**Kick-off: hand-launched survey airplane with field stand**

Surveying schools, university labs and small mapping firms want to map farms and quarries from sites that have no runway. We will offer them a fixed-wing survey drone in our catalogue, with a stand on which to prepare it. Plan for 2,000 a year.

What it has to do:

- Carry a 0.7 kg mapping camera that looks straight down. The body is 74 x 100 x 45 mm; the lens is 62 mm across and 45 mm long.
- Fly for 75 minutes at 20 m/s, on the 22.2 V packs and chargers that customers already use.
- Be thrown by one person. Take-off mass is 6 kg at most.
- Withstand 3 g in gusts and turns.
- Come down under the recovery parachute that flight permits demand, released on command, and land level. The parachute weighs 250 g, packs into 0.7 L and pulls with 600 N as it opens.
- Span 2.2 m at most. For the car it comes apart without tools, with no piece longer than 1.2 m.
- Let the user change the battery and the camera without tools.
- Live outdoors in dry weather, on dusty ground and damp grass.

The stand goes together by hand, measures no more than 650 x 400 x 450 mm, and keeps any propeller at least 250 mm above the ground.

Customers fit their own autopilot and radios, so these must stay within reach of someone with a screwdriver.

We make model-aircraft kits. Our moulds open straight, without side slides, and we have no laminating room. Assembly is bench work with hand tools and drilling jigs.

# The design

## What a throw and a parachute ask for

I budget 5.02 kg for the airplane, or 49 N. The wing has about 0.53 m², so the loading is 93 N/m². With a lift coefficient of 1.2 it stalls near √(2 × 93 / (1.225 × 1.2)) = 11 m/s. A throw is slower than that, so the motors must supply the rest at once.

Three load cases size the structure: 3 g in flight, 600 N from the opening canopy, and the battery at 3 g, which is 1.9 × 9.81 × 3 = 56 N.

Cruise drag at a lift-to-drag ratio of 8 is about 6 N, or 123 W at 20 m/s. With 55% drive efficiency and the electronics, I allow 240 W. Over 75 minutes that is 300 Wh. A six-cell, 16 Ah pack holds 355 Wh.

## Where the propellers go

A pusher at the tail would sweep past the thrower's hand. A single nose propeller with the disc area of two 12-inch ones needs 17 inches, and its lower blade would reach some 125 mm below the belly. Two tractor propellers, 276 mm out on the wings, turn ahead of the hand and leave the nose to the battery.

Each is 12 x 8 inch. At 9,000 rpm the 8-inch pitch advances 30 m/s; a 4-inch pitch would advance 15 m/s and could not hold cruise.

At full throttle each motor gives 0.55 N m, or 518 W. The ideal static thrust is (2 × 1.225 × 0.073 × 518²)^(1/3) = 36 N. I count on 70% of it, about 25 N each, so the pair roughly equals the weight. The bought 430 rpm/V outrunner is rated for 0.35 N m lasting and 0.55 N m peak, so full throttle is for launch and climb. It draws 25 A through a 40 A controller. The motor's two 5 x 11 mm ball bearings take the thrust.

## A body that holds its load around one point

The balance point is 290 mm behind the nose. The battery lies ahead of it, the camera just behind it, and the parachute aft of the camera. A nose bulkhead and an adjustable stop fix the battery's place, since 1.9 kg moves the balance more than anything else aboard.

For the tail I compared a fin with two tailplane halves against a V. The V has two removable panels and two servos instead of three, and at 35 degrees its panels rise clear of the grass.

## Foam skin, carbon where it bends

With no laminating room, composite shells are out. Foam cut with a hot wire gives a wing but not the pockets inside it. I choose EPO beads, moulded at about 30 g/L. The fuselage splits on its centre plane, so its rooms open toward the glue face, and eight cones align the halves. Wing pockets open downward. The larger of them have 3 degrees of draft, and trailing edges are 3 mm thick because the beads need that to fill.

A foam web thin enough to fold is therefore not available to us. Ailerons and ruddervators are separate mouldings, each on three nylon hinge points.

## Wings that slide off

A 1.96 m wing must part, and parting it at the body leaves panels of about 0.93 m with their latch pins. Bolts would need a tool. Instead the wings slide on two carbon joiners, and a sprung button on each shoulder releases a grooved pin.

The main joiner is a 14 x 12 mm tube, 250 mm deep in each wing. At 3 g a half wing lifts 74 N, centred 416 mm out. At the joint, 80 mm out, that gives 74 × 0.336 = 25 N m. The tube's section modulus is 124 mm³, so the stress is 200 MPa, which unidirectional carbon carries. An 8 mm joiner 120 mm behind it sets the incidence.

The power and signal connector mates in the same slide. Each tail panel has two 6 mm tubes, a spring catch and a contact block. Swapped, each panel would lie upside down, fly on the other's trim and could spoil a throw. So a 3 mm carbon peg stands in the upper half of its root, set with a drilling jig. On the wrong side it finds no hole and holds the joint 6 mm open, where the catch can't close. Plywood formers tie the left and right tail sleeves together.

## Moving the surfaces

An aileron is 372 mm long and about 63 mm deep. At 20 m/s and full deflection its hinge moment is about 245 × 0.372 × 0.063² × 0.2 = 0.07 N m. A 14 mm servo arm on a 20 mm horn brings that down to 0.05 N m at the servo, which is rated for 0.15 and stalls at 0.35. Thirty degrees at the servo gives 20 at the surface. The ruddervators are smaller and use the same servo, horn and pushrod.

## Getting 600 N past the foam

Foam would tear at a cord. Two 3 mm plates of 7075-T6 aluminium are threaded on both carbon centre tubes and carry four eyes, 90 mm ahead of and behind the balance point. Four equal legs then hold the airplane level.

The pack lies in a smooth 0.79 L well. A fifth servo swings its arm off a catch, and the pilot chute's 5 N spring throws the hatch open. The catch carries 5 × 66 / 134 = 2.5 N of that, so friction at the arm is near 0.01 N m, against 0.15 available.

## How the rest is made

- **Flat frames, trays and formers:** laser-cut birch plywood, mostly 3 mm, located by tabs and grooves. The exposed firewalls are painted; the tail cover is still bare in the model and needs the same paint.
- **Ribs, servo boxes, tail seats and cuffs:** injection moulded in ASA, which stands sunlight, with all features along the mould's opening.
- **Horns, backing plates and latch buttons:** injection moulded in PA6.
- **Latch pins and propeller adapters:** turned from 7075-T6; the adapters are anodised.
- **Bridle plates:** water-jet cut from 7075-T6, countersunk and anodised.
- **Motor crosses:** laser-cut from 6061-T6, countersunk and anodised.
- **Stand:** four plates of 25 mm EVA sheet, laser-cut, with 24 mm slots that grip.

Motors, controllers, servos, carbon tubes, hinge points, connectors and avionics are bought.

## Leads

The pack feeds a power board through an anti-spark plug. Each motor branch has a 40 A fuse. Four 5 V converters, fused separately, serve the autopilot, the parachute release, the ailerons and the tail, so a short in one branch leaves the others alive. Fixed leads run beside the battery's way, through both bulkheads and under the parachute well into the boom.

## Building and servicing it

Frames, radios, hoses and leads go into the open halves, which are then bonded. Centre tubes, ribs and tail seats follow. Each wing gets its tubes, rib, motor and aileron before its spar cover is glued on.

Battery and camera lift out under magnet-held hatches, after their hook-and-loop straps are opened. The autopilot is under the battery tray, which four screws release. One screw opens each nacelle.

## Check against the brief

- **Volume, 2,000 a year:** the processes suit it; not costed.
- **Camera, 0.7 kg:** met; the 62 mm lens points straight down through a 66 mm hole, and the 74 x 100 mm body passes the 84 x 102 mm left free under its hatch.
- **75 minutes at 20 m/s on 22.2 V:** to be tested; the budget uses 84% of the pack.
- **Mass, 6 kg:** met by the budget, 5.02 kg.
- **Launch by one person:** to be tested.
- **3 g:** to be tested; the joiner is at about 200 MPa.
- **Parachute, 600 N:** to be tested. I estimate 105 MPa in the plates on four legs. If the front pair takes everything, it rises to 215 to 237 MPa, just under the 240 MPa yield of 6061-T6. That margin is too thin over people's heads, so the plates are of 7075-T6, which yields near 470 MPa, about twice the stress.
- **Level landing:** to be tested. A blade that stops upright reaches about 4.5 mm below the belly and can strike, so before release the belly pad must be made deeper by more than that, or the propellers must fold.
- **Span 2.2 m:** met, 1.96 m.
- **Longest piece 1.2 m:** met, 1.06 m with the pitot probe.
- **No tools for the car, battery and camera:** met; latch buttons, spring catches, magnets and straps all open by hand.
- **Autopilot and radios within reach:** met with a screwdriver for the autopilot, and by hand for the radios, which are taped in niches beside the battery; missed for their antennas, which are closed in behind the camera and in the boom. Each needs a screwed cover in the fuselage's flank; the loss of stiffness has to be worked out.
- **Outdoor use:** to be tested. Dust would enter through the gap of 3 to 4 mm between the lens and the belly's hole, so a 5 mm strip of soft foam, stuck into the hole as a ring, closes it.
- **Stand:** met, 572 x 332 x 370 mm, with the blades about 325 mm up.

Other weak spots remain. I estimate the neutral point only 17 to 37 mm behind the balance point, so stability must be proved in flight. The stand's steep cradle grips the fuselage, so the user must hold it down when lifting the airplane off; the cradle's sides have to lean further out to let go by themselves. Unplugging the battery is the only hard disconnect. Its plug lies close to both propellers, so the motors' feed needs an arming plug that is pulled from behind the wings. That need is missed: the plug's opening in the fuselage's flank, the way of its 50 A leads and their pads on the power board have to be worked out.

The model below has neither the antenna covers nor the arming plug; all five steps hold up its release:

1. Pull on the front pair of bridle eyes alone, with 600 N.
2. Work out the arming plug and add it.
3. Settle the antenna covers before the fuselage mould is cut.
4. Try the lens ring in dust.
5. Deepen the belly pad, or change to folding propellers.

design.py (build123d, millimetres) builds the pieces and their assembly, and ends with product, the parts list, where each made piece names the folder of its shop programs. Its other words: bodies: what moves as one, the first standing still; joins: how the copies of a body hold; joints: a tree, each at 0 in the pose drawn; stops: copies that meet at the end of a range; loops: pins that close a linkage; springs: their two ends; cables: drawn only; order: each copy with the way it comes from, and how far; show: about six seconds of the product at work; limbs: a latch, tab or flap that bends as part of its piece; carries: the load of its use; yearly: how many are made in a year; spec: the ratings, loads, sizes and flows of such a product; drives: what moves each axis; tools: tool points with their payload; balances: it walks, flies, swims or balances. Part 1 of 3:

FILE: design.py
"""Twin-motor V-tail survey drone of moulded EPO foam, lying on its EVA field stand."""

import math
from functools import cache

from build123d import *


# Airframe sizes: x toward the left tip, y aft from the nose, z up from the wing's chord plane.
NOSE_UP, NOSE_HEIGHT = 11.5, 484.5
FOAM_DRAFT, DRAFT, WALL = 3, 1, 2
SEAM, GLUE, PLY = 0.3, 0.05, 3
POCKET_REACH = 40
PILOT_D, SCREW_HOLE, M3_HOLE = 1.7, 2.5, 3.4

# Fuselage rows: y, bottom, top, half width, fullness above and below the widest line
FUSELAGE = [
    (0, -47, -33, 9, 2, 2), (4, -60, -20, 25, 2, 2), (14, -74, -7, 42, 2.2, 2.1),
    (32, -88, 6, 57, 2.4, 2.2), (60, -101, 18, 69, 2.6, 2.3), (100, -113, 28, 77, 2.8, 2.4),
    (150, -122, 35, 79, 2.9, 2.5), (215, -127, 40, 79, 3, 2.5), (290, -129, 43, 79, 3, 2.5),
    (370, -129, 43, 79, 3, 2.5), (450, -124, 42, 78, 3, 2.5), (530, -110, 41, 73, 3, 2.5),
    (610, -88, 38, 65, 3, 2.5), (690, -74, 29, 58, 3, 2.5), (770, -67, 17, 56, 3, 2.5),
    (850, -63, 9, 58, 3, 2.5), (920, -60, 7, 58, 3, 2.5), (980, -55, 2, 52, 2.8, 2.4),
    (1020, -48, -6, 36, 2.4, 2.2), (1042, -41, -15, 20, 2, 2), (1050, -33, -23, 7, 2, 2),
]
NOSE_SEAM_Y, NOSE_SEAM_R, NOSE_SEAM_WIDTH = 3, 68, 1.5
BAY_HALF, NICHE_HALF, ANTENNA_HALF, BOOM_HALF, GROOVE_DEPTH, BAY_END = 50, 62, 60, 40, 4, 459
ROOMS = [  # side outline and half width
    ([(80, -66), (100, -83), (BAY_END, -83), (BAY_END, 18), (290, 18), (80, -4)], BAY_HALF),  # main bay
    ([(150, -66), (296, -66), (296, -24), (150, -24)], NICHE_HALF),  # radios and airspeed sensor
    ([(198, 6), (238, 6), (238, 24), (198, 24)], 47),  # gap in the hatch's ledge over the wing's leads
    ([(322, -62), (417, -62), (417, -14), (322, -14)], NICHE_HALF),  # beside the camera
    ([(160, -95), (305, -95), (305, -70), (160, -70)], BAY_HALF),  # leads under the battery tray
    ([(164, -107), (301, -107), (301, -70), (164, -70)], 36),  # autopilot
    ([(436, -92), (BAY_END, -92), (BAY_END, -5), (436, -5)], ANTENNA_HALF),  # telemetry antenna
    ([(47, -78.5), (104, -78.5), (104, -6), (47, -7)], 41),  # battery's nose
    ([(22, -35), (60, -35), (60, -19), (22, -19)], 33),  # pitot nipple
    ([(28, -35), (95, -35), (95, -19), (28, -19)], 47),  # pitot hose
    ([(425, -104), (540, -93), (600, -76), (425, -76)], 30),  # duct under the parachute
    ([(556, -87), (585, -81), (630, -61), (600, -52)], 26),  # its rise into the boom
    ([(595, -66), (700, -55), (700, 9), (595, 15)], BOOM_HALF),  # control antenna
    ([(714, -54), (810, -48), (810, -5), (714, 7)], 36),  # static ports
    ([(690, -42), (915, -42), (915, -16), (690, -16)], 16),  # tail leads
]
PEGS = [(14, -44), (125, -99), (316, -98), (412, -104), (600, 26), (760, -59), (832, -3), (1000, -26)]
PEG_D, PEG_HEIGHT, PEG_DRAFT = 9, 6, 10
BELLY_PAD = (40, 185, 305)
BELLY_PAD_TOP, BELLY_PAD_CORNER = -116, 10

# Hatches: middle of the ledge, length of the opening, ledge at the tongue's and at the magnet's end
BATTERY_HATCH = (Pos(0, 180, 14.5) * Rot(6, 0, 0), 202, 7, 13)
CAMERA_HATCH = (Pos(0, 365, 26) * Rot(0, 0, 180), 104, 7, 13)
CHUTE_HATCH = (Pos(0, 504, 24) * Rot(-2, 0, 0), 132, 5, 7)
HATCH_HALF, OPENING_HALF, HATCH_CORNER, HATCH_DRAFT, HATCH_PLUG = 46, 42, 14, 5, 9
TONGUE_WIDTH, TONGUE_LENGTH, TONGUE_REACH = 30, 40, 8
MAGNET_D, MAGNET_HEIGHT = 8, 3
FINGER_DIMPLE, DIMPLE_X, DIMPLE_FLOOR = (-6, 6, -34, -14), 11, 10  # from the magnet

# Parachute: a smooth well of 0.79 L that widens upward, for a hand-packed 0.7 L
CHUTE_WELL, CHUTE_Y, CHUTE_FLOOR, CHUTE_CORNER = (40, -52, 52), 518, -70, 6
CHUTE_HEIGHT, CHUTE_PLAY, PILOT_CHUTE = 86, 1, (60, 7.4)
CHUTE_HINGE = Pos(0, 584, 42.5) * Rot(-2, 0, 0)
CHUTE_KNUCKLES = [CHUTE_HINGE * Pos(x, 0, 0) for x in (-20, 20)]
INTO_HULL, INTO_LID = Rot(96, 0, 0), Rot(218, 0, 0)  # the shanks of its hinges
BUMPER, BUMPER_SEAT = (20, 16.8, 12), Pos(0, 692, 28.7) * Rot(-8, 0, 0)  # takes the open hatch near its far end, clear of the GNSS receiver
CHUTE_OPEN, LATCH_TURN = 181, 80
CHUTE_SEAM = 1  # all round its hatch, which must swing out without rubbing
CHUTE_SERVO, SERVO_SHAFT_Y = Pos(10, 449, 8.5), 437  # it lifts out under the open hatch
CATCH_PLACE = CHUTE_HATCH[0] * Pos(-9, -54.5, 0)
CATCH_WEB = [(-8, 0), (-8, -18), (-1.5, -25.3), (3.5, -25.3), (6, -16), (6, 0)]
CATCH_LEDGE = [(4, -13.7), (-2.8, -13.7), (-7.5, -15.9), (-7.5, -17.9), (-2.4, -15.7), (4, -15.7)]  # its ramp draws the hatch down
CATCH_FLANGE, CATCH_REACH = 14, 10

# The airplane balances at 27% of the mean chord; four equal bridle legs straddle that point, so it comes down level
BALANCE_Y, EYE_REACH, EYE_D, EYE_SINK, EYE_POST = 290, 90, 5, 6.4, 7
FRONT_EYE, REAR_EYE = (BALANCE_Y - EYE_REACH, 33), (BALANCE_Y + EYE_REACH, 37)
BRIDLE_X, BRIDLE_THICK = 49.5, 3
BRIDLE_UNDERSIDE = [(284, -22, 40), (350, -4, 40), (429, -4, 7), (429, 12, 7)]  # y, z, corner radius
BRIDLE_CROWN = [(308, 18, 20), (291, 18, 7), (284, -3, 8)]
BRIDLE_ARM, BRIDLE_WAIST = (-17, -3), 14
BRIDLE_NOTCH = (466, 486, 16, 50)  # where the legs leave the well

# Wing rows: x, leading edge, trailing edge, rise
ROOT_X = 80
WING = [(ROOT_X + WALL, 178, 521, 0), (900, 260, 461, 0)]
WING_TIP = [WING[1], (922, 265, 458, 3), (942, 280, 453, 8), (959, 306, 446, 15), (972, 344, 438, 21), (980, 390, 427, 26)]
WING_THICK, WING_CAMBER = 0.12, 0.03
TRAILING_EDGE = 3  # the beads need this much
AILERON_SPAN = (-120, 255)  # from the horn
AILERON_HINGE = Pos(640, 417, 4.5) * Rot(0, 0, -1.8)
AILERON_KNUCKLES = [Pos(x, 0, 0) * Rot(-4, 0, 0) for x in (-95, 50, 225)]
MAIN_Y, MAIN_Z, REAR_Y, REAR_Z = 300, 7, 420, 4
# Carbon tubes: outside, bore, length
MAIN_JOINER, REAR_JOINER = (14, 12, 660), (8, 6, 458)
MAIN_CENTRE, REAR_CENTRE = (16, 14.15, 2 * ROOT_X), (10, 8.15, 2 * ROOT_X)
MAIN_SLEEVE, REAR_SLEEVE = (16, 14.15, 300), (10, 8.15, 150)
OUTER_SPAR, OUTER_SPAR_X = (14, 12, 450), 331  # its end stops the joiner
AILERON_ROD, RUDDER_ROD = (2, 0, 350), (2, 0, 210)
STIFFENER_Y, STIFFENER_Z, STIFFENER_INSET = 25.5, -2.6, 12
SPAR_COVER = [(70, 203), (110, 203), (125, 218), (243, 218), (243, 286), (790, 286), (790, 318), (243, 318), (243, 430), (70, 430)]
SPAR_COVER_TOP, SPAR_COVER_CORNER = -1, 7
WING_WAYS = [  # plan and ceiling: plug, power leads, latch nut, servo lead over and along the spar
    ((75, 109, 208, 256), 13.2), ((100, 268, 224, 240), 8), ((75, 92, 268, 280), 19),
    ((108, 115, 230, 317), 21), ((109, 679, 312, 316), 6), ((664, 680, 311, 326), 5),
]

# Nacelle rows, as the fuselage's, widest on the chord plane
MOTOR_X, MOTOR_Z, FIREWALL_Y, FIREWALL = 276, 19, 198, 4
NACELLE = [
    (FIREWALL_Y + FIREWALL, -18, 46, 27, 4, 3), (228, -22, 49, 29, 3.4, 3), (260, -22, 48, 29, 3, 3),
    (295, -20, 42, 27, 2.7, 2.7), (330, -13, 33, 22, 2.4, 2.4), (365, -4, 20, 12, 2, 2),
]
ESC_HALF, ESC_END, BEAM_Z, BEAM_TAB = 14, 276, 8, 14
NACELLE_COVER, NACELLE_COVER_TOP, NACELLE_COVER_CORNER = (-19, 19, 190, 281), -10, 4
VENT_X, VENT_Y, VENT = (-7, 7), 258, (26, 6)
INLET, INLET_Z = (22, 7), -5.5
ESC, ESC_Y = (24, 46, 11), 252
COVER_POST_Y, COVER_POST_HOLE, COVER_WASHER = 224, 7, (12, 3.2, 1)
CROSS_THICK, CROSS_PITCH, CROSS_ARM, CROSS_HUB, SHAFT_HOLE = 3, 35, 10, 36, 9
MOTOR_HOLES = [(9.5, 0), (-9.5, 0), (0, 12.5), (0, -12.5)]  # 19 x 25 mm M3 motor face
M3_SINK = 6.8  # for ISO 10642 heads
T_NUT = (4.2, 3.8, 9, 0.8)  # barrel and flange
MOTOR_D, MOTOR_LENGTH, MOTOR_BASE, BELL_END, SHAFT_D = 42, 42, 7, 5, 5
STACK_D, STACK_Z, STACK_LENGTH, AIR_GAP, MAGNET_THICK = 35, 12, 20, 0.3, 2
ADAPTER_FLANGE_D, ADAPTER_FLANGE, ADAPTER_CIRCLE = 24, 3, 17
ADAPTER_D, ADAPTER_SEAT, STUD_D, STUD_LENGTH, STUD_THREAD = 11, 21, 6, 19, 12
ADAPTER_PILOT_D, ADAPTER_PILOT = 5.1, 5  # on the motor's 5 mm shaft
HUB_D, HUB_LENGTH, WASHER, NUT_THREAD = 18, 10, (12, 6.4, 1.6), 9
# 12 x 8 inch blade: radius, chord, angle, thickness over chord
BLADE = [(6, 11, 30, 0.45), (25, 17, 40, 0.25), (50, 26, 33, 0.14), (80, 28, 22, 0.11), (110, 23, 16, 0.1), (136, 15, 13, 0.1), (152.5, 6, 12, 0.12)]
PROPELLER_ANGLES = (-3, 0)

# Wing latch and connector
LATCH_Y, PIN_Z, LATCH_TRAVEL = 274, 13, 2.5
LATCH_BOX, LATCH_FLOOR_X, LATCH_NOTCH_X = (-13, 13, -7.6, 29.5), 61, 52.3
CHANNEL_DEPTH, CHANNEL_WALL, SLIDER_PLAY, LATCH_COVER, LATCH_SCREW_Y = 2.9, 1.6, 0.2, 2, 9.2
SLIDER_THICK, SLIDER_HALF, STEM_HALF, SLIDER_FOOT, SLIDER_SHOULDER = 2.5, 6, 3, 5.5, 27.2
BUTTON_D, BUTTON_Z, BUTTON_HEIGHT = 13, 32.5, 2.5
KEYHOLE, KEYHOLE_RISE = (8.6, 6.6), 2.4
SPRING_D, SPRING_WIRE, SPRING_FITTED, SPRING_FREE = 2.5, 0.4, 11, 13
PIN_D, PIN_NECK_D, PIN_TIP_D, PIN_COLLAR_D, PIN_THREAD_D = 6, 3.4, 2.4, 9, 4
PIN_COLLAR, PIN_NECK, PIN_HEAD, PIN_LENGTH, PIN_STUD, PIN_RUN_OUT = 2, 18.6, 22.2, 26.5, 9, 1.2  # from the rib's face; the head ends clear of the slider's channel
PIN_WASHER = (9, 4.3, 0.8)
PLUG_Y, PLUG_Z, PLUG_BODY, PLUG_NOSE, PLUG_FLANGE = 232, 6, (24, 9), (20, 6), (42, 10)
PLUG_SCREW_Y, PLUG_BOSS, PLUG_FLANGE_THICK, PLUG_LENGTH, BOSS_D = 17, 3.5, 1.5, 18, 4.8
PLUG_WELL, PLUG_PLAY, PLUG_WALL = 4, 0.35, 1.5  # each half is screwed in from the joint's face

# Tail rows along a panel, from the apex of the V
DIHEDRAL, TAIL_APEX_Z, TAIL_THICK = 35, -46, 0.11
SEAT_X, CUFF_X, CUFF_END_Y, CUFF_FLARE = 60, 78, 969, 0.5
TAIL = [(120, 828, 1028), (323, 864, 1034)]
TAIL_TIP = [TAIL[1], (348, 873, 1034), (371, 892, 1032), (389, 921, 1026), (400, 952, 1017), (406, 979, 1007)]
RUDDER_SPAN = (-15, 222)  # from the horn
RUDDER_HINGE = Pos(134, 972, 0)
RUDDER_KNUCKLES = [Pos(x, 0, 0) for x in (18, 108, 198)]
TAIL_SPAR, TAIL_PIN, TAIL_SLEEVE = (6, 4, 330), (6, 4, 150), (8, 6.15, 70)
TAIL_SPAR_Y, TAIL_PIN_Y, TAIL_SPAR_X = 934, 859, 26
CONTACT_Y, CONTACT, CONTACT_HOLE = 897, (10, 12, 6), 12
TAIL_WAYS = [((75, 104, 870, 906), 4), ((100, 174, 869, 880), 1)]
TAIL_KEY, TAIL_KEY_PLACE = (3, 0, 18), Pos(72, 915, 5.5) * Rot(0, 90, 0)  # above the chord plane, so a swapped panel can't seat
LUG_X, LUG_Y, LUG_WIDTH = 70, 972, 3
HOOK_FOOT, HOOK_TIP_X, HOOK_THICK, HOOK_WIDTH, BARB = (104, 118), 63.5, 3, 8, 2
HOOK_LIFT = 4.5  # degrees
HOOK_TAB, HOOK_TAB_REACH = (70, 79), 14  # stands above and below the seat
TAIL_FORMER = [(14, -53, 10), (36, -46, 10), (49, -29, 4), (32, -5, 4)]  # half outline: x, z, corner radius
FORMER_WINDOW, FORMER_WINDOW_Z = 12, -23
TAIL_COVER, TAIL_COVER_THICK, TAIL_COVER_CORNER, TAIL_COVER_SEAT = (26, -46, 46), 1.5, 10, Pos(0, 897, 5.6) * Rot(-2, 0, 0)

# Hinges, servos and linkages, from the horn's place on a hinge line
HINGE_GAP, BEVEL, END_GAP, SERVO_THROW = 0.5, 23, 1.5, 30
SHANK_D, SHANK_LENGTH, HINGE_NECK, HINGE_TONGUE, HINGE_PIN_D, HINGE_HOLE_DEPTH = 4.5, 21, 4.2, (3.6, 1.6), 1, 21.5
SERVO_BODY, SERVO_LUGS, SERVO_LUG_Z, SERVO_OFFSET, SERVO_HOLES = (28.5, 13, 27), (40.5, 13, 2), -8, 7.25, 35
SERVO_Y, SERVO_Z, ARM_PLANE, ARM_LENGTH, ARM_THICK, SPLINE_D = -78, -2.5, 5, 14, 2, 5
BOX_PLAN, BOX_WALL, BOX_HALF, BOX_SCREWS, BOX_NOTCH = (-8, 40, -23, 23), 1.3, 6.6, [(20, -20), (20, 20)], (32, 37)
ARM_SLOT = (36, 4)
SERVO_TAPE = (24, 24, 2 * BOX_HALF - SERVO_BODY[1])  # the cover presses the servo onto it
SERVO_SOCKET, SERVO_SOCKET_AT = (4, 24, 9), (35.5, -4)
HORN_LENGTH, HORN_SEAT, HORN_BASE, HORN_FOOT, HORN_WIDTH, BACKING = 20, 4, 2, (5, 20), 20, 1.5
HORN_ROOT, HORN_ROOT_Z = 3.4, -14
HORN_SCREWS = [(12.5, -5), (12.5, 5)]
LINK_PIN_D, LINK_HOLE, CLEVIS_WIDTH, CLEVIS_LENGTH, CLEVIS_SLOT = 2, 2.05, 6, 20, 10  # the eyes of horn and servo arm are drilled to the pin
PIN_KNURL = (2.1, 1.6)  # mean diameter and length; the crests are 2.2 across
ROD_D, ROD_LENGTH, ROD_THREAD = 2, 52, 10

# Plywood: front, back and underside of each shelf
PLY_HALF = BAY_HALF + GROOVE_DEPTH
BULKHEAD_Y, BULKHEAD_Z, BULKHEAD_WINDOW = (308.5, 427), (-80, -19), (33, 49, -62, -25)
NOSE_BULKHEAD_Y, NOSE_BULKHEAD, NOSE_BULKHEAD_CORNER = 47, (-41, 41, -80, -4), 14
BATTERY_TRAY, DECK, SERVO_SHELF = (84, 270, -79), (170, 268, -107), (435, 460, -2.5)
TRAY_HALF = 41  # the battery tray lifts out through the hatch
CAMERA_FRAME = (BULKHEAD_Y[0] + PLY, BULKHEAD_Y[1], -73)
BATTERY_STOP, STOP_TRAVEL = (244.5, 270), 8
FRAME_TABS, FRAME_TAB = (-20, 20), 16
FRONT_POSTS, REAR_POSTS = ([(x, y) for x in (-31, 31)] for y in (179, 258))
SPACER_FLATS, SPACER_LENGTH = 5.5, 25

# Equipment: size and place
BATTERY, BATTERY_STRAPS = (76, 193, 65), (112, 166, 234)
BATTERY_Y = NOSE_BULKHEAD_Y + PLY + BATTERY[1] / 2
BATTERY_TILT, BATTERY_TRAVEL = 1.8, 33  # over its stop and aft, to where it lifts out
HANDLE_RISE, HANDLE_LAP = 9, 40
CAMERA, CAMERA_Y, CAMERA_STRAPS, CAMERA_PAD = (74, 100, 45), 364, (324, 406), 3
LENS_D, LENS_LENGTH, LENS_HOLE = 62, 45, 66
LENS_RING = (-92, -84)  # bottom and top, in the belly's hole
STRAP_WIDTH, STRAP_THICK, STRAP_SLOT, PAD_CORNER = 16, 1, 5, 4
AUTOPILOT, AUTOPILOT_Y, AUTOPILOT_PAD, PORT_PITCH, PORT_ROWS = (44, 84, 14), 218, 3, (24, 11), 7
RECEIVER, TELEMETRY, RADIO_Y, RADIO_Z = (10, 34, 20), (11, 38, 26), 222, -58
CONTROL_ANTENNA, CONTROL_ANTENNA_AT = (1, 8, 50), (BOOM_HALF - 0.5, 680, -49)
TELEMETRY_ANTENNA, TELEMETRY_ANTENNA_AT = (1, 10, 79), (0.5 - ANTENNA_HALF, 448, -88)
STATIC_Y, STATIC_Z, STATIC_SKIN, STATIC_LENGTH = 750, -24, 56, 28  # on both sides of the boom
NIPPLE_D, NIPPLE_LENGTH, AIR_BORE = 2.2, 8, 1.2
TEE_BODY, TEE_REACH, TEE_Y, TEE_Z = 4, 8, 807.9, -13  # on the back wall of the ports' room
AIRSPEED, AIRSPEED_AT = (12, 22, 20), (56, 175, -50)
POWER_PLUG, POWER_PLUG_Y = (21, 50, 10), 200
BOARD, BOARD_DROP, BOARD_Z, BOARD_PATTERN, BOARD_SPACER = (76, 84, 1.6), 9, -40, 30.5, 12  # 30.5 mm M3 stack pattern
BOARD_PADS = {"battery": (13, 26), "right": (-20, 29.2), "left": (-20, 22.8)}  # plus; minus lies a pitch further out
PAD_PITCH, WIRE_HOLE, BOARD_CORNER, BOARD_HOLE = 7.2, 3, 3, 3.2
BOARD_PLUGS = {"autopilot": (-1, -15), "release": (30, -14), "ailerons": (-9, -44), "tail": (30, -44)}
PITOT_X, PITOT_Z, PITOT_D, PITOT_TIP, PITOT_END, PITOT_COLLAR = 29, -27, 4, -13, 32, (10, 6, 6)
GNSS_D, GNSS_HEIGHT, GNSS_SEAT = 62, 15, Pos(0, 645, 25.5) * Rot(-2, 0, 0)

# Stand: half outlines, each point with the radius of its corner
STAND_SHEET, STAND_Y, STAND_PITCH, STAND_INSIDE, STAND_GRIP = 25, 386, 496, 106, 1
TABS = [(0, 66), (142, 222), (296, 370)]
CRADLE = [(0, 252, 10), (53, 282, 20), (70, 370, 22)]
TAB_ENDS, TAB_CORNERS = (166, 160, 164), (20, 18, 32)
FOOT_GAP = (34, 96)
SIDE_NOSE, SIDE_TOP = 26, 342
SIDE_ARCH = [(0, 108, 400), (170, 88, 70), (200, 0, 10)]
SIDE_WAIST = [(190, 262, 60), (100, 208, 70), (0, 262, 60)]

AIRFRAME = Pos(0, 0, NOSE_HEIGHT) * Rot(-NOSE_UP, 0, 0)
LEFT_TAIL = Pos(0, 0, TAIL_APEX_Z) * Rot(0, -DIHEDRAL, 0)
RIGHT_TAIL = Pos(0, 0, TAIL_APEX_Z) * Rot(0, DIHEDRAL, 0)
SPANWISE, INWARD, FORWARD, AFT = Rot(0, 90, 0), Rot(0, -90, 0), Rot(90, 0, 0), Rot(-90, 0, 0)
CHORDWISE, OVER = Rot(0, 0, 90), Rot(180, 0, 0)
ON = (Align.CENTER, Align.CENTER, Align.MIN)
UNDER = (Align.CENTER, Align.CENTER, Align.MAX)
SERVO_BOX = Pos(0, SERVO_Y + SERVO_OFFSET, SERVO_Z + SERVO_TAPE[2] / 2)
SLIDER_X = LATCH_FLOOR_X - CHANNEL_DEPTH / 2


def rect(u0, u1, v0, v1, more=0):
    return [(u0 - more, v0 - more), (u1 + more, v0 - more), (u1 + more, v1 + more), (u0 - more, v1 + more)]


def gabled(half, front, back, more=0):
    """A plan across the fuselage's glue face, its ends drafted toward both sides."""
    half, front, back, lean = half + more, front - more, back + more, half * math.tan(math.radians(FOAM_DRAFT))
    return [(-half, front + lean), (0, front), (half, front + lean), (half, back - lean), (0, back), (-half, back - lean)]


def rounded_outline(points):
    """An outline through points (u, v, corner radius)."""
    with BuildSketch() as outline:
        Polygon(*[p[:2] for p in points], align=None)
        for u, v, radius in points:
            if radius:
                fillet(outline.vertices().sort_by_distance((u, v, 0))[0], radius)
    return outline.sketch


def symmetric_outline(half):
    return rounded_outline(half + [(-u, v, r) for u, v, r in half[::-1] if u])


def prism(plane, outline, depth, draft=0, corner=0, more=0):
    """An outline on a plane, grown by more, and extruded with draft."""
    with BuildPart() as body:
        with BuildSketch(plane) as plan:
            Polygon(*outline, align=None)
            if corner:
                fillet(plan.vertices(), corner)
            if more:
                offset(amount=more, kind=Kind.INTERSECTION)
        extrude(amount=depth, taper=draft)
    return body.part


def pocket(outline, ceiling, corner=0, play=0):
    """A drafted pocket that opens downward; the outline holds at its ceiling."""
    more = POCKET_REACH * math.tan(math.radians(FOAM_DRAFT)) + play
    return prism(Plane.XY.offset(ceiling - POCKET_REACH), outline, POCKET_REACH, FOAM_DRAFT, corner, more)


def channel(x, y, z, size):
    """The bed of a tube along x, open downward."""
    width = size[0] + 2 * GLUE
    with BuildPart() as bed:
        with BuildSketch(Plane.YZ.offset(x)):
            with Locations((y, z - POCKET_REACH / 2)):
                SlotCenterToCenter(POCKET_REACH, width, rotation=90)
        extrude(amount=size[2])
    return bed.part


def tube(outside, bore, length):
    with BuildPart() as piece:
        Cylinder(outside / 2, length, align=ON)
        if bore:
            Hole(bore / 2)
    return piece.part


def case(size, corner):
    """A box with round edges, standing on z = 0."""
    with BuildPart() as piece:
        Box(*size, align=ON)
        fillet(piece.edges(), corner)
    return piece.part


def mirrored(left):
    with BuildPart() as right:
        mirror(left, Plane.YZ)
    return right.part


def ring(y, bottom, top, half, above, below, widest=None):
    """A full oval across the airframe."""
    mid = (bottom + top) / 2 if widest is None else widest
    points = []
    for angle in range(210, 570, 15):
        across, up = math.cos(math.radians(angle)), math.sin(math.radians(angle))
        high, power = (top - mid, above) if up > 0 else (mid - bottom, below)
        reach = (abs(across) ** power + abs(up) ** power) ** (-1 / power)
        points.append(Vector(half * reach * across, y, mid + high * reach * up))
    return Face(Wire([Edge.make_spline(points, periodic=True, parameters=list(range(25)))]))


def airfoil(x, lead, trail, rise=0, thick=WING_THICK, camber=WING_CAMBER, edge=TRAILING_EDGE, end=None, inset=0):
    """A NACA four-digit section across x, cut off at end and drawn in by inset."""
    chord, points = trail - lead, []
    last = ((end or trail) - inset - lead) / chord
    for k in range(-12, 13):
        u = last * (1 - math.cos(k * math.pi / 24))
        half = 5 * thick * chord * (0.2969 * u**0.5 - 0.126 * u - 0.3516 * u**2 + 0.2843 * u**3 - 0.1036 * u**4)
        mean = camber * chord * (1 - ((u - 0.4) / (0.4 if u < 0.4 else 0.6)) ** 2)
        points.append(Vector(x, lead + u * chord, rise + mean + math.copysign(half + edge / 2 * u**0.5, k)))
    along = [Vector(0, -1, 0), *(b - a for a, b in zip(points, points[2:])), Vector(0, 1, 0)]
    points = [p + way.normalized().cross(Vector(1, 0, 0)) * inset for p, way in zip(points, along)]
    return Face(Wire([Edge.make_spline(points, parameters=list(range(25))), Edge.make_line(points[-1], points[0])]))


def root_section(x):
    return airfoil(x, *WING[0][1:])


# ---- Fuselage ----


@cache
def hull():
    with BuildPart() as body:
        loft([ring(*row) for row in FUSELAGE])
    return body.part


def hatch_seat(hatch, play=0):
    place, length, front, back = hatch
    outline = gabled(HATCH_HALF, -length / 2 - front, length / 2 + back, -play)
    return place * prism(Plane.XY, outline, POCKET_REACH, -HATCH_DRAFT, HATCH_CORNER)


def hatch_opening(hatch, depth, play=0):
    place, length = hatch[:2]
    outline = rect(-OPENING_HALF, OPENING_HALF, -length / 2, length / 2, -play)
    return place * OVER * prism(Plane.XY, outline, depth, HATCH_DRAFT * bool(play), 4)


def magnet_place(hatch):
    place, length, _, back = hatch
    return place * Pos(0, (length + back) / 2, 0)


def tongue_place(hatch):
    place, length = hatch[:2]
    return place * Pos(0, (TONGUE_LENGTH - length) / 2 - TONGUE_REACH, -HATCH_PLUG - PLY)


@cache
def fuselage_blank():
    """The outside of the left half: wing stub, seam round the nose, notch for the latch, flat for the tail seat."""
    low, high = TAIL[0][1] - 2, LUG_Y + 6
    with BuildPart() as half:
        add(hull())
        split(bisect_by=Plane.YZ)
        extrude(root_section(0), ROOT_X - WALL, dir=(1, 0, 0))
        with BuildSketch(Plane.XY.offset(PITOT_Z)):
            Polygon(*rect(-1, PITOT_X, 0, 12), align=None)
            with Locations((0, NOSE_SEAM_Y + NOSE_SEAM_R)):
                Circle(NOSE_SEAM_R, mode=Mode.SUBTRACT)
        extrude(amount=NOSE_SEAM_WIDTH / 2, both=True, mode=Mode.SUBTRACT)
        notch = rect(LATCH_Y + LATCH_BOX[0], LATCH_Y + LATCH_BOX[1], LATCH_BOX[2], 60, SEAM)
        add(prism(Plane.YZ.offset(LATCH_NOTCH_X), notch, POCKET_REACH, -DRAFT), mode=Mode.SUBTRACT)
        flat = [(SEAT_X, low), (SEAT_X + 20, low - 40), (SEAT_X + 20, high + 40), (SEAT_X, high)]
        add(LEFT_TAIL * prism(Plane.XY.offset(-POCKET_REACH), flat, 2 * POCKET_REACH), mode=Mode.SUBTRACT)
    return half.part


def chute_well(height, play=0):
    return prism(Plane.XY, gabled(*CHUTE_WELL, -play), height, -DRAFT, CHUTE_CORNER)


def plug_plan(more):
    wide, high = PLUG_FLANGE
    return rect(PLUG_Y - wide / 2, PLUG_Y + wide / 2, PLUG_Z - high / 2, PLUG_Z + high / 2, more)


def bridle_outline():
    """A beam over both centre tubes, with a post up to each eye."""
    (front, front_z), (rear, rear_z), corner = FRONT_EYE, REAR_EYE, EYE_POST - 0.5
    return rounded_outline([
        (front - EYE_POST, BRIDLE_ARM[0], 8), *BRIDLE_UNDERSIDE,
        (rear + EYE_POST, BRIDLE_WAIST, 5), (rear + EYE_POST, rear_z + EYE_POST, corner),
        (rear - EYE_POST, rear_z + EYE_POST, corner), (rear - EYE_POST, BRIDLE_WAIST, 5), *BRIDLE_CROWN,
        (front + EYE_POST, BRIDLE_ARM[1], 8), (front + EYE_POST, front_z + EYE_POST, corner), (front - EYE_POST, front_z + EYE_POST, corner),
    ])


def nose_outline():
    return rounded_outline([(*corner, NOSE_BULKHEAD_CORNER) for corner in rect(*NOSE_BULKHEAD)])


def former_groove(outline, y):
    """The bed of a plywood plate across the fuselage, whose front face is at y."""
    with BuildPart() as groove:
        with BuildSketch(Plane.XZ.offset(-y - PLY - GLUE)):
            offset(outline, 2 * GLUE)
        extrude(amount=PLY + 2 * GLUE)
    return groove.part


def bridle_bed():
    with BuildPart() as bed:
        with BuildSketch(Plane.YZ.offset(-1)):
            offset(bridle_outline(), SEAM)
            Polygon(*rect(FRONT_EYE[0], MAIN_Y, BRIDLE_ARM[1] - 2, BRIDLE_WAIST + 2), align=None)
        extrude(amount=BRIDLE_X + BRIDLE_THICK + 1)
    return bed.part


@cache
def fuselage_rooms():
    """All that opens toward the glue face of the left half."""
    rooms = [prism(Plane.YZ.offset(-1), outline, half + 1, FOAM_DRAFT, 4) for outline, half in ROOMS]
    rooms += [hatch_seat(CHUTE_HATCH), Pos(0, CHUTE_Y, CHUTE_FLOOR) * chute_well(CHUTE_HEIGHT + 15)]
    rooms.append(prism(Plane.YZ.offset(-1), rect(SERVO_SHAFT_Y, BAY_END, 5, POCKET_REACH), OPENING_HALF + 1, FOAM_DRAFT))
    for hatch in (BATTERY_HATCH, CAMERA_HATCH):
        rooms += [hatch_seat(hatch), hatch_opening(hatch, HATCH_PLUG + 5)]
        rooms.append(magnet_place(hatch) * OVER * tube(MAGNET_D + 2 * GLUE, 0, MAGNET_HEIGHT))
    slot = rect(-TONGUE_WIDTH / 2, TONGUE_WIDTH / 2, -TONGUE_LENGTH / 2, 0, 2)
    rooms.append(tongue_place(BATTERY_HATCH) * prism(Plane.XY.offset(-PLY), slot, 2 * PLY))
    for (y0, y1, z), half in ((BATTERY_TRAY, TRAY_HALF + SEAM), (DECK, TRAY_HALF), (CAMERA_FRAME, PLY_HALF), (SERVO_SHELF, PLY_HALF)):
        rooms.append(prism(Plane.YZ.offset(-1), rect(y0, y1, z, z + PLY, GLUE), half + 1))
    rooms += [prism(Plane.YZ.offset(-1), rect(y, y + PLY, *BULKHEAD_Z, GLUE), PLY_HALF + 1) for y in BULKHEAD_Y]
    rooms.append(former_groove(nose_outline(), NOSE_BULKHEAD_Y))
    rooms += [former_groove(symmetric_outline(TAIL_FORMER), y - PLY / 2) for y in (TAIL_PIN_Y, TAIL_SPAR_Y)]
    rooms += [bridle_bed(), prism(Plane.YZ.offset(-1), rect(*BRIDLE_NOTCH), BRIDLE_X + BRIDLE_THICK + 2, FOAM_DRAFT)]
    rooms.append(TAIL_COVER_SEAT * prism(Plane.XY, gabled(*TAIL_COVER, SEAM), 10, corner=TAIL_COVER_CORNER))
    rooms.append(Pos(0, STATIC_Y, STATIC_Z) * SPANWISE * tube(PITOT_D + 2 * GLUE, 0, STATIC_SKIN + 2))
    rooms.append(Pos(0, MAIN_Y, MAIN_Z) * SPANWISE * tube(MAIN_CENTRE[0] + 2 * GLUE, 0, ROOT_X))
    rooms.append(Pos(0, REAR_Y, REAR_Z) * SPANWISE * tube(REAR_CENTRE[0] + 2 * GLUE, 0, ROOT_X))
    rooms.append(prism(Plane.YZ, plug_plan(3.5), ROOT_X, DRAFT, 3))
    rooms.append(prism(Plane.YZ, rect(LATCH_Y + LATCH_BOX[0], LATCH_Y + LATCH_BOX[1], LATCH_BOX[2], PIN_Z + 4.5), LATCH_NOTCH_X))
    rooms.append(pocket(gabled(*BELLY_PAD), BELLY_PAD_TOP, BELLY_PAD_CORNER))
    rooms.append(Pos(0, CAMERA_Y, -135) * Solid.make_cone(LENS_HOLE / 2 + 10, LENS_HOLE / 2, 55))
    rooms += [GNSS_SEAT * tube(GNSS_D + 2 * SEAM, 0, 20), GNSS_SEAT * OVER * tube(12, 0, 25)]
    return rooms


def pegs(side, play=0):
    """Cones on the glue face, toward +x or -x."""
    top = PEG_D / 2 - PEG_HEIGHT * math.tan(math.radians(PEG_DRAFT))
    cone = Solid.make_cone(PEG_D / 2 + play, top + play, PEG_HEIGHT + 4 * play)
    return [Pos(0, y, z) * Rot(0, 90 * side, 0) * cone for y, z in PEGS]


TAIL_HOLES = [(TAIL_PIN_Y, TAIL_SLEEVE[0] + 2 * GLUE), (CONTACT_Y, CONTACT_HOLE), (TAIL_SPAR_Y, TAIL_SLEEVE[0] + 2 * GLUE)]
TAIL_HOLE_DEPTH = SEAT_X + 10


def shank_holes(knuckles, toward, hinge=Pos()):
    """Places of the holes for hinge points, with z along the shank."""
    return [hinge * knuckle * toward for knuckle in knuckles]


HULL_SHANKS = [CHUTE_KNUCKLES[1] * INTO_HULL * FORWARD, CHUTE_KNUCKLES[1] * INTO_LID * AFT]
LID_SHANKS = shank_holes(CHUTE_KNUCKLES, INTO_LID * AFT)
WING_SHANKS, AILERON_SHANKS = (shank_holes(AILERON_KNUCKLES, toward, AILERON_HINGE) for toward in (FORWARD, AFT))
TAIL_SHANKS, RUDDER_SHANKS = (shank_holes(RUDDER_KNUCKLES, toward, RUDDER_HINGE) for toward in (FORWARD, AFT))


def shank_bores(places):
    return [place * Pos(0, 0, -SHANK_D) * tube(SHANK_D + 2 * GLUE, 0, HINGE_HOLE_DEPTH + SHANK_D) for place in places]


@cache
def fuselage_half():
    with BuildPart() as half:
        add(fuselage_blank())
        for room in fuselage_rooms() + shank_bores(HULL_SHANKS):
            add(room, mode=Mode.SUBTRACT)
        for y, d in TAIL_HOLES:
            with Locations(LEFT_TAIL * Pos(SEAT_X, y, 0) * SPANWISE):
                Hole(d / 2, TAIL_HOLE_DEPTH)
    return half.part


def make_fuselage_left():
    with BuildPart() as half:
        add(fuselage_half())
        add(pegs(-1))
        with Locations(Pos(PITOT_X, 0, PITOT_Z) * FORWARD):
            Hole(PITOT_D / 2 + GLUE, PITOT_END)
    return half.part


def make_fuselage_right():
    with BuildPart() as half:
        mirror(fuselage_half(), Plane.YZ)
        add(pegs(-1, 2 * GLUE), mode=Mode.SUBTRACT)
    return half.part


def lift_hatch(hatch):
    """A slice of the hull with a plug that enters the opening, a magnet's pocket and a pinch grip."""
    with BuildPart() as lid:
        add(hull())
        add(hatch_seat(hatch, SEAM), mode=Mode.INTERSECT)
        add(hatch_opening(hatch, HATCH_PLUG, SEAM))
        with Locations(magnet_place(hatch)):
            Cylinder(MAGNET_D / 2 + GLUE, MAGNET_HEIGHT, align=ON, mode=Mode.SUBTRACT)
        dimple = prism(Plane.XY.offset(DIMPLE_FLOOR), rect(*FINGER_DIMPLE), POCKET_REACH / 2, -HATCH_DRAFT, 5)
        add([magnet_place(hatch) * Pos(side * DIMPLE_X, 0, 0) * dimple for side in (-1, 1)], mode=Mode.SUBTRACT)
    return lid.part


def make_battery_hatch():
    return lift_hatch(BATTERY_HATCH)


def make_camera_hatch():
    return lift_hatch(CAMERA_HATCH)


def chute_hatch_blank():
    with BuildPart() as lid:
        add(hull())
        add(hatch_seat(CHUTE_HATCH, CHUTE_SEAM), mode=Mode.INTERSECT)
    return lid.part


def make_parachute_hatch():
    return pocketed(chute_hatch_blank(), shank_bores(LID_SHANKS))


def make_belly_pad():
    with BuildPart() as pad:
        add(hull())
        add(pocket(gabled(*BELLY_PAD), BELLY_PAD_TOP, BELLY_PAD_CORNER, -SEAM), mode=Mode.INTERSECT)
    return pad.part


def make_hatch_catch():
    """A web that stands on the servo shelf, with a glue flange and a ramped ledge for the servo's arm."""
    with BuildPart() as catch:
        with BuildSketch(Plane.YZ):
            Polygon(*CATCH_WEB, align=None)
        extrude(amount=WALL / 2, both=True)
        with BuildSketch(Plane.YZ):
            Polygon(*rect(CATCH_WEB[0][0], CATCH_WEB[-1][0], -WALL, 0), align=None)
        extrude(amount=CATCH_FLANGE, both=True, taper=0.6)
        add(prism(Plane.YZ, CATCH_LEDGE, CATCH_REACH, 0.6))
    return catch.part


def make_bridle_plate():
    with BuildPart() as plate:
        with BuildSketch():
            add(bridle_outline())
            for y, z, centre in ((MAIN_Y, MAIN_Z, MAIN_CENTRE), (REAR_Y, REAR_Z, REAR_CENTRE)):
                with Locations((y, z)):
                    Circle(centre[0] / 2 + 2 * GLUE, mode=Mode.SUBTRACT)
        extrude(amount=BRIDLE_THICK)
        with Locations(FRONT_EYE, REAR_EYE), Locations(Pos(0, 0, BRIDLE_THICK), OVER):
            CounterSinkHole(EYE_D / 2, EYE_SINK / 2, counter_sink_angle=90)
    return plate.part


# ---- Plywood, pads and power board ----


def make_hatch_tongue():
    with BuildPart() as tongue:
        with BuildSketch():
            RectangleRounded(TONGUE_WIDTH, TONGUE_LENGTH, 6)
        extrude(amount=PLY)
    return tongue.part


def shelf(span, half=PLY_HALF):
    with BuildSketch() as plan:
        with Locations((0, (span[0] + span[1]) / 2)):
            RectangleRounded(2 * half, span[1] - span[0], 3)
    return plan.sketch


def strap_slots(width, stations):
    with BuildSketch() as slots:
        with Locations([(side * (width + STRAP_SLOT) / 2, y) for side in (-1, 1) for y in stations]):
            RectangleRounded(STRAP_SLOT, STRAP_WIDTH + 4, 1.5)
    return slots.sketch


def make_battery_tray():
    """The straps lie in open notches of its edges."""
    middle = sum(BATTERY_TRAY[:2]) / 2
    with BuildPart() as tray:
        with BuildSketch():
            add(shelf(BATTERY_TRAY, TRAY_HALF))
            add(strap_slots(BATTERY[0], BATTERY_STRAPS), mode=Mode.SUBTRACT)
            with Locations((0, middle - 8)), GridLocations(26, 52, 2, 3):
                SlotOverall(40, 12, rotation=90, mode=Mode.SUBTRACT)
            with Locations(REAR_POSTS):
                Circle(M3_HOLE / 2, mode=Mode.SUBTRACT)
        extrude(amount=PLY)
        with Locations([(x, y, PLY) for x, y in FRONT_POSTS]):
            CounterSinkHole(M3_HOLE / 2, M3_SINK / 2, counter_sink_angle=90)
    return tray.part


def make_battery_stop():
    with BuildPart() as stop:
        with BuildSketch():
            add(shelf(BATTERY_STOP, TRAY_HALF))
            with Locations(REAR_POSTS):
                SlotCenterToCenter(STOP_TRAVEL, M3_HOLE, rotation=90, mode=Mode.SUBTRACT)
        extrude(amount=PLY)
    return stop.part


def make_nose_bulkhead():
    with BuildPart() as bulkhead:
        extrude(nose_outline(), PLY)
    return bulkhead.part


def make_tail_former():
    """Ties a left and a right tail sleeve together; each is bonded into a slot."""
    outside, _, length = TAIL_SLEEVE
    with BuildPart() as former:
        with BuildSketch():
            add(symmetric_outline(TAIL_FORMER))
            with Locations([Pos(0, TAIL_APEX_Z) * Rot(0, 0, angle) * Pos(CUFF_X - length / 2, 0) for angle in (DIHEDRAL, 180 - DIHEDRAL)]):
                Rectangle(length + 1, outside + 2 * GLUE, mode=Mode.SUBTRACT)
            with Locations((0, FORMER_WINDOW_Z)):
                Circle(FORMER_WINDOW / 2, mode=Mode.SUBTRACT)
        extrude(amount=PLY)
    return former.part


def make_tail_cover():
    return prism(Plane.XY, gabled(*TAIL_COVER), TAIL_COVER_THICK, corner=TAIL_COVER_CORNER)


def make_camera_frame():
    front, back, _ = CAMERA_FRAME
    with BuildPart() as frame:
        with BuildSketch():
            add(shelf(CAMERA_FRAME))
            with Locations([(x, (front + back) / 2) for x in FRAME_TABS]):
                Rectangle(FRAME_TAB, back - front + 2 * PLY)
            add(strap_slots(CAMERA[0], CAMERA_STRAPS), mode=Mode.SUBTRACT)
            with Locations((0, CAMERA_Y)):
                Circle(LENS_HOLE / 2, mode=Mode.SUBTRACT)
        extrude(amount=PLY)
    return frame.part


def make_bulkhead():
    x0, x1, z0, z1 = BULKHEAD_WINDOW
    with BuildPart() as bulkhead:
        with BuildSketch():
            add(shelf(BULKHEAD_Z))
            with Locations((0, (z0 + z1) / 2)), GridLocations(x0 + x1, 0, 2, 1):
                RectangleRounded(x1 - x0, z1 - z0, 4, mode=Mode.SUBTRACT)
            with Locations([(x, CAMERA_FRAME[2] + PLY / 2) for x in FRAME_TABS]):
                Rectangle(FRAME_TAB + 0.2, PLY + 0.2, mode=Mode.SUBTRACT)
            with Locations((0, BOARD_Z)):
                Circle(10, mode=Mode.SUBTRACT)
                with GridLocations(BOARD_PATTERN, BOARD_PATTERN, 2, 2):
                    Circle(M3_HOLE / 2, mode=Mode.SUBTRACT)
        extrude(amount=PLY)
    return bulkhead.part


def make_autopilot_deck():
    with BuildPart() as deck:
        with BuildSketch():
            add(shelf(DECK, TRAY_HALF))
        extrude(amount=PLY)
        with Locations([Pos(x, y, 0) * OVER for x, y in FRONT_POSTS + REAR_POSTS]):
            CounterSinkHole(M3_HOLE / 2, M3_SINK / 2, counter_sink_angle=90)
    return deck.part


def make_servo_shelf():
    with BuildPart() as plate:
        with BuildSketch():
            add(shelf(SERVO_SHELF))
            with Locations((CHUTE_SERVO.position.X + SERVO_OFFSET, CHUTE_SERVO.position.Y)):
                Rectangle(SERVO_BODY[0] + 0.4, SERVO_BODY[1] + 0.4, mode=Mode.SUBTRACT)
                with GridLocations(SERVO_HOLES, 0, 2, 1):
                    Circle(SCREW_HOLE / 2, mode=Mode.SUBTRACT)
        extrude(amount=PLY)
    return plate.part


def make_camera_pad():
    with BuildPart() as pad:
        with BuildSketch():
            RectangleRounded(*CAMERA[:2], PAD_CORNER)
            Circle(LENS_HOLE / 2, mode=Mode.SUBTRACT)
        extrude(amount=CAMERA_PAD)
    return pad.part


def make_autopilot_pad():
    with BuildPart() as pad:
        with BuildSketch():
            RectangleRounded(*AUTOPILOT[:2], PAD_CORNER)
        extrude(amount=AUTOPILOT_PAD)
    return pad.part


def make_power_board():
    with BuildPart() as board:
        with BuildSketch():
            with Locations((0, -BOARD_DROP)):
                RectangleRounded(*BOARD[:2], BOARD_CORNER)
            with GridLocations(BOARD_PATTERN, BOARD_PATTERN, 2, 2):
                Circle(BOARD_HOLE / 2, mode=Mode.SUBTRACT)
            with Locations([(x + math.copysign(pole * PAD_PITCH, x), y) for x, y in BOARD_PADS.values() for pole in (0, 1)]):
                Circle(WIRE_HOLE / 2, mode=Mode.SUBTRACT)
        extrude(amount=BOARD[2])
    return board.part


def make_firewall():
    with BuildPart() as wall:
        with BuildSketch():
            add(AFT * ring(0, *NACELLE[0][1:], widest=0))
            with Locations((0, MOTOR_Z)):
                Circle(SHAFT_HOLE / 2, mode=Mode.SUBTRACT)
                with GridLocations(CROSS_PITCH, CROSS_PITCH, 2, 2):
                    Circle(T_NUT[0] / 2, mode=Mode.SUBTRACT)
            with Locations((0, BEAM_Z + PLY / 2)):
                Rectangle(BEAM_TAB + 0.2, PLY + 0.2, mode=Mode.SUBTRACT)
            with Locations((0, INLET_Z)):
                SlotOverall(*INLET, mode=Mode.SUBTRACT)
        extrude(amount=FIREWALL)
    return wall.part


def make_motor_beam():
    with BuildPart() as beam:
        with BuildSketch():
            Polygon(*rect(-ESC_HALF, ESC_HALF, FIREWALL, ESC_END - FIREWALL_Y), align=None)
            Polygon(*rect(-BEAM_TAB / 2, BEAM_TAB / 2, 0, FIREWALL), align=None)
        extrude(amount=PLY)
        with Locations((0, COVER_POST_Y - FIREWALL_Y, PLY)):
            CounterSinkHole(M3_HOLE / 2, M3_SINK / 2, counter_sink_angle=90)
    return beam.part


# ---- Wings and tail ----


def surface_gap(hinge, span):
    return hinge * prism(Plane.XY.offset(-POCKET_REACH), rect(*span, -HINGE_GAP, 100), 2 * POCKET_REACH)


def surface_blank(skin, hinge, span):
    """What lies behind a hinge line, its nose bevelled both ways."""
    back = HINGE_GAP + POCKET_REACH * math.tan(math.radians(BEVEL))
    wedge = [(HINGE_GAP, 0), (back, -POCKET_REACH), (100, -POCKET_REACH), (100, POCKET_REACH), (back, POCKET_REACH)]
    with BuildPart() as surface:
        add(skin)
        add(hinge * prism(Plane.YZ.offset(span[0] + END_GAP), wedge, span[1] - span[0] - 2 * END_GAP), mode=Mode.INTERSECT)
        add(hinge * Rot(0, 180, 0) * horn_bed(), mode=Mode.SUBTRACT)
        with Locations([hinge * CHORDWISE * Pos(*at) for at in HORN_SCREWS]):
            Cylinder(BOSS_D / 2 + GLUE, 2 * HORN_SEAT + 1, mode=Mode.SUBTRACT)
    return surface.part


def horn_bed():
    return pocket(rect(-HORN_WIDTH / 2, HORN_WIDTH / 2, 0, HORN_FOOT[1], SEAM), -HORN_SEAT)


def surface_pockets(hinge, span, rod):
    return [hinge * horn_bed(), hinge * channel(span[0] + STIFFENER_INSET, STIFFENER_Y, STIFFENER_Z, rod)]


def panel_pockets(hinge, ways):
    box = hinge * SERVO_BOX * pocket(rect(*BOX_PLAN, 0.2), BOX_HALF + BOX_WALL)
    return [box, *(pocket(rect(*plan), ceiling) for plan, ceiling in ways)]


def pocketed(blank, pockets):
    with BuildPart() as piece:
        add(blank)
        for cut in pockets:
            add(cut, mode=Mode.SUBTRACT)
    return piece.part


@cache
def nacelle():
    with BuildPart() as body:
        loft([ring(*row, widest=0) for row in NACELLE])
    return body.part


@cache
def wing_skin():
    with BuildPart() as wing:
        loft([airfoil(*row) for row in WING])
        loft([airfoil(*row) for row in WING_TIP])
        with Locations((MOTOR_X, NACELLE[0][0] - 20, 0)):
            Box(2 * NACELLE[0][3] + 2 * SEAM, 40, 60, mode=Mode.SUBTRACT)
        add(Pos(MOTOR_X, 0, 0) * nacelle())
    return wing.part


def wing_blank():
    return pocketed(wing_skin(), [surface_gap(AILERON_HINGE, AILERON_SPAN)])


def wing_pockets():
    return [
        pocket(SPAR_COVER, SPAR_COVER_TOP, SPAR_COVER_CORNER),
        Pos(MOTOR_X, 0, 0) * pocket(rect(*NACELLE_COVER), NACELLE_COVER_TOP, NACELLE_COVER_CORNER),
        Pos(MOTOR_X, 0, 0) * pocket(rect(-ESC_HALF, ESC_HALF, FIREWALL_Y, ESC_END, 0.2), BEAM_Z + PLY),
        channel(ROOT_X, MAIN_Y, MAIN_Z, MAIN_SLEEVE),
        channel(OUTER_SPAR_X, MAIN_Y, MAIN_Z, OUTER_SPAR),
        channel(ROOT_X, REAR_Y, REAR_Z, REAR_SLEEVE),
        *panel_pockets(AILERON_HINGE, WING_WAYS),
    ]


@cache
def make_wing_left():
    return pocketed(wing_blank(), wing_pockets() + shank_bores(WING_SHANKS))


def make_wing_right():
    return mirrored(make_wing_left())


def aileron_blank():
    return surface_blank(wing_skin(), AILERON_HINGE, AILERON_SPAN)


def aileron_pockets():
    return surface_pockets(AILERON_HINGE, AILERON_SPAN, AILERON_ROD)


@cache
def make_aileron_left():
    return pocketed(aileron_blank(), aileron_pockets() + shank_bores(AILERON_SHANKS))


def make_aileron_right():
    return mirrored(make_aileron_left())


@cache
def make_spar_cover_left():
    with BuildPart() as cover:
        add(wing_skin())
        add(pocket(SPAR_COVER, SPAR_COVER_TOP, SPAR_COVER_CORNER, -SEAM), mode=Mode.INTERSECT)
    return cover.part


def make_spar_cover_right():
    return mirrored(make_spar_cover_left())


def nacelle_vents():
    with BuildPart() as vents:
        with BuildSketch():
            with Locations([(x, VENT_Y) for x in VENT_X]):
                SlotOverall(*VENT, rotation=90)
        extrude(amount=-POCKET_REACH)
    return vents.part


def make_nacelle_cover():
    with BuildPart() as cover:
        add(nacelle())
        add(pocket(rect(*NACELLE_COVER), NACELLE_COVER_TOP, NACELLE_COVER_CORNER, -SEAM), mode=Mode.INTERSECT)
        add(nacelle_vents(), mode=Mode.SUBTRACT)
        with Locations((0, COVER_POST_Y, BEAM_Z - SPACER_LENGTH)):
            Hole(COVER_POST_HOLE / 2)
            Cylinder(COVER_WASHER[0] / 2 + 0.5, POCKET_REACH, align=UNDER, mode=Mode.SUBTRACT)
    return cover.part

def cuff_loft(*stations):
    """The fixed part of the tail's root section, between stations (x, inset)."""
    with BuildPart() as body:
        loft([airfoil(x, *TAIL[0][1:], thick=TAIL_THICK, camber=0, end=CUFF_END_Y, inset=inset) for x, inset in stations])
    return body.part


@cache
def tail_skin():
    with BuildPart() as panel:
        for rows in (TAIL, TAIL_TIP):
            loft([airfoil(*row, thick=TAIL_THICK, camber=0) for row in rows])
    return panel.part


def tail_blank():
    with BuildPart() as panel:
        add(tail_skin())
        add(surface_gap(RUDDER_HINGE, RUDDER_SPAN), mode=Mode.SUBTRACT)
        add(cuff_loft((CUFF_X + WALL, 1.8), (TAIL[0][0], 1.3)))
    return panel.part


def tail_pockets():
    beds = [channel(TAIL_SPAR_X, TAIL_SPAR_Y, 0, TAIL_SPAR), channel(TAIL_SPAR_X, TAIL_PIN_Y, 0, TAIL_PIN)]
    return beds + panel_pockets(RUDDER_HINGE, TAIL_WAYS)


@cache
def make_tail_panel_left():
    return pocketed(tail_blank(), tail_pockets() + shank_bores(TAIL_SHANKS) + [tail_key_hole(GLUE)])


def make_tail_panel_right():
    return mirrored(make_tail_panel_left())


def ruddervator_blank():
    return surface_blank(tail_skin(), RUDDER_HINGE, RUDDER_SPAN)


def ruddervator_pockets():
    return surface_pockets(RUDDER_HINGE, RUDDER_SPAN, RUDDER_ROD)


@cache
def make_ruddervator_left():
    return pocketed(ruddervator_blank(), ruddervator_pockets() + shank_bores(RUDDER_SHANKS))


def make_ruddervator_right():
    return mirrored(make_ruddervator_left())


# ---- Root ribs and wing latch ----


def plug_well(x, way):
    return prism(Plane.YZ.offset(x), plug_plan(PLUG_PLAY), way * PLUG_WELL, DRAFT, 2)


def root_rib(x, way):
    """A plate from the joint's face toward way, with holes for the sleeves and the connector's well and bosses."""
    depth = PLUG_WELL + WALL + PLUG_BOSS
    with BuildPart() as rib:
        extrude(root_section(x), WALL, dir=(way, 0, 0))
        add(prism(Plane.YZ.offset(x + way * WALL), plug_plan(PLUG_PLAY + PLUG_WALL), way * PLUG_WELL, DRAFT, 2 + PLUG_WALL))
        screws = [(PLUG_Y + side * PLUG_SCREW_Y, PLUG_Z) for side in (-1, 1)]
        with Locations([Pos(x + way * (PLUG_WELL + WALL), y, z) * Rot(0, 90 * way, 0) for y, z in screws]):
            Cone(BOSS_D / 2 + 0.1, BOSS_D / 2, PLUG_BOSS, align=ON)
        add(plug_well(x, way), mode=Mode.SUBTRACT)
        with BuildSketch(Plane.YZ.offset(x)):
            for y, z, sleeve in ((MAIN_Y, MAIN_Z, MAIN_SLEEVE), (REAR_Y, REAR_Z, REAR_SLEEVE)):
                with Locations((y, z)):
                    Circle(sleeve[0] / 2 + GLUE)
            with Locations((PLUG_Y, PLUG_Z)):
                RectangleRounded(PLUG_BODY[0] + 2 * PLUG_PLAY, PLUG_BODY[1] + 2 * PLUG_PLAY, 1)
        extrude(amount=way * depth, mode=Mode.SUBTRACT)
        with Locations([Pos(x, y, z) * Rot(0, 90 * way, 0) for y, z in screws]):
            Cone(PILOT_D / 2 - 0.08, PILOT_D / 2 + 0.02, depth, align=ON, mode=Mode.SUBTRACT)
    return rib.part


def slider_room():
    """The channel of slider, stem and spring, about the latch's middle."""
    with BuildSketch() as room:
        half, stem, spring = SLIDER_HALF + SLIDER_PLAY, STEM_HALF + SLIDER_PLAY, SPRING_D / 2 + SLIDER_PLAY
        Polygon(*rect(-half, half, SLIDER_FOOT - LATCH_TRAVEL, SLIDER_SHOULDER), align=None)
        Polygon(*rect(-stem, stem, SLIDER_SHOULDER, BUTTON_Z), align=None)
        Polygon(*rect(-spring, spring, SLIDER_FOOT - SPRING_FITTED, SLIDER_FOOT), align=None)
    return room.sketch


def latch_plane(x):
    return Plane((x, LATCH_Y, 0), (0, 1, 0), (1, 0, 0))


def latch_hollow():
    return prism(latch_plane(ROOT_X), rect(*LATCH_BOX, -WALL), LATCH_FLOOR_X + WALL - ROOT_X, DRAFT, 1)


@cache
def make_fuselage_rib_left():
    floor = latch_plane(LATCH_FLOOR_X)
    screws = [(side * LATCH_SCREW_Y, PIN_Z) for side in (-1, 1)]
    with BuildPart() as rib:
        add(root_rib(ROOT_X, -1))
        add(prism(latch_plane(ROOT_X - WALL), rect(*LATCH_BOX), LATCH_FLOOR_X + WALL - ROOT_X, DRAFT))
        add(latch_hollow(), mode=Mode.SUBTRACT)
        with BuildSketch(floor):
            offset(slider_room(), CHANNEL_WALL, kind=Kind.INTERSECTION)
            Polygon(*rect(*LATCH_BOX[:2], SLIDER_SHOULDER, BUTTON_Z), align=None)
            with Locations(screws):
                Circle(BOSS_D / 2)
            Polygon(*rect(*LATCH_BOX, -0.4), align=None, mode=Mode.INTERSECT)
            add(slider_room(), mode=Mode.SUBTRACT)
        extrude(amount=-CHANNEL_DEPTH)
        with BuildSketch(floor):
            with Locations((0, PIN_Z)):
                Circle(PIN_D / 2 + SLIDER_PLAY)
            with Locations(screws):
                Circle(PILOT_D / 2)
        extrude(amount=CHANNEL_DEPTH, both=True, mode=Mode.SUBTRACT)
    return rib.part


def make_fuselage_rib_right():
    return mirrored(make_fuselage_rib_left())


@cache
def make_wing_rib_left():
    with BuildPart() as rib:
        add(root_rib(ROOT_X, 1))
        with Locations(Pos(ROOT_X, LATCH_Y, PIN_Z) * INWARD):
            Hole(PIN_THREAD_D / 2 + 0.15)
    return rib.part


def make_wing_rib_right():
    return mirrored(make_wing_rib_left())


def make_latch_button():
    with BuildPart() as slider:
        with BuildSketch(Plane.YZ):
            Polygon(*rect(-SLIDER_HALF, SLIDER_HALF, SLIDER_FOOT, SLIDER_SHOULDER), align=None)
            Polygon(*rect(-STEM_HALF, STEM_HALF, SLIDER_SHOULDER, BUTTON_Z + 1), align=None)
            with Locations((0, PIN_Z + KEYHOLE_RISE)):
                SlotOverall(*KEYHOLE, rotation=90, mode=Mode.SUBTRACT)
        extrude(amount=SLIDER_THICK / 2, both=True)
        with BuildSketch(Plane.YZ):
            top = BUTTON_Z + BUTTON_HEIGHT
            Polygon((0, BUTTON_Z - 0.3), (BUTTON_D / 2, BUTTON_Z), (BUTTON_D / 2, top - 0.5), (0, top), align=None)
        revolve(axis=Axis.Z)
    return slider.part


def make_latch_cover():
    lip = LATCH_FLOOR_X - CHANNEL_DEPTH - LATCH_NOTCH_X - SEAM
    y0, y1, z0, z1 = LATCH_BOX
    with BuildPart() as cover:
        with BuildSketch(Plane.YZ):
            Polygon(*rect(*LATCH_BOX, -0.4), align=None)
            with Locations((0, PIN_Z)):
                Circle(PIN_D / 2 + 0.5, mode=Mode.SUBTRACT)
                with GridLocations(2 * LATCH_SCREW_Y, 0, 2, 1):
                    Circle(SCREW_HOLE / 2, mode=Mode.SUBTRACT)
        extrude(amount=-LATCH_COVER)
        add(prism(Plane.YZ.offset(-LATCH_COVER), rect(y0, y1, z1 - 2, z1, -0.4), LATCH_COVER - lip, DRAFT))
    return cover.part


PIN_PROFILE = [  # radius, z
    (PIN_THREAD_D / 2 - 0.5, -PIN_STUD), (PIN_THREAD_D / 2, 0.5 - PIN_STUD), (PIN_THREAD_D / 2, 0),
    (PIN_COLLAR_D / 2, 0), (PIN_COLLAR_D / 2, PIN_COLLAR), (PIN_D / 2, PIN_COLLAR),
    (PIN_D / 2, PIN_NECK), (PIN_NECK_D / 2, PIN_NECK), (PIN_NECK_D / 2, PIN_HEAD), (PIN_D / 2, PIN_HEAD),
    (PIN_D / 2, PIN_HEAD + 1), (PIN_TIP_D / 2, PIN_LENGTH),
]


def make_latch_pin():
    with BuildPart() as pin:
        with BuildSketch(Plane.XZ):
            Polygon((0, -PIN_STUD), *PIN_PROFILE, (0, PIN_LENGTH), align=None)
        revolve(axis=Axis.Z)
    return pin.part


def make_latch_spring():
    return tube(SPRING_D, SPRING_D - 2 * SPRING_WIRE, SPRING_FITTED)  # the coil's envelope
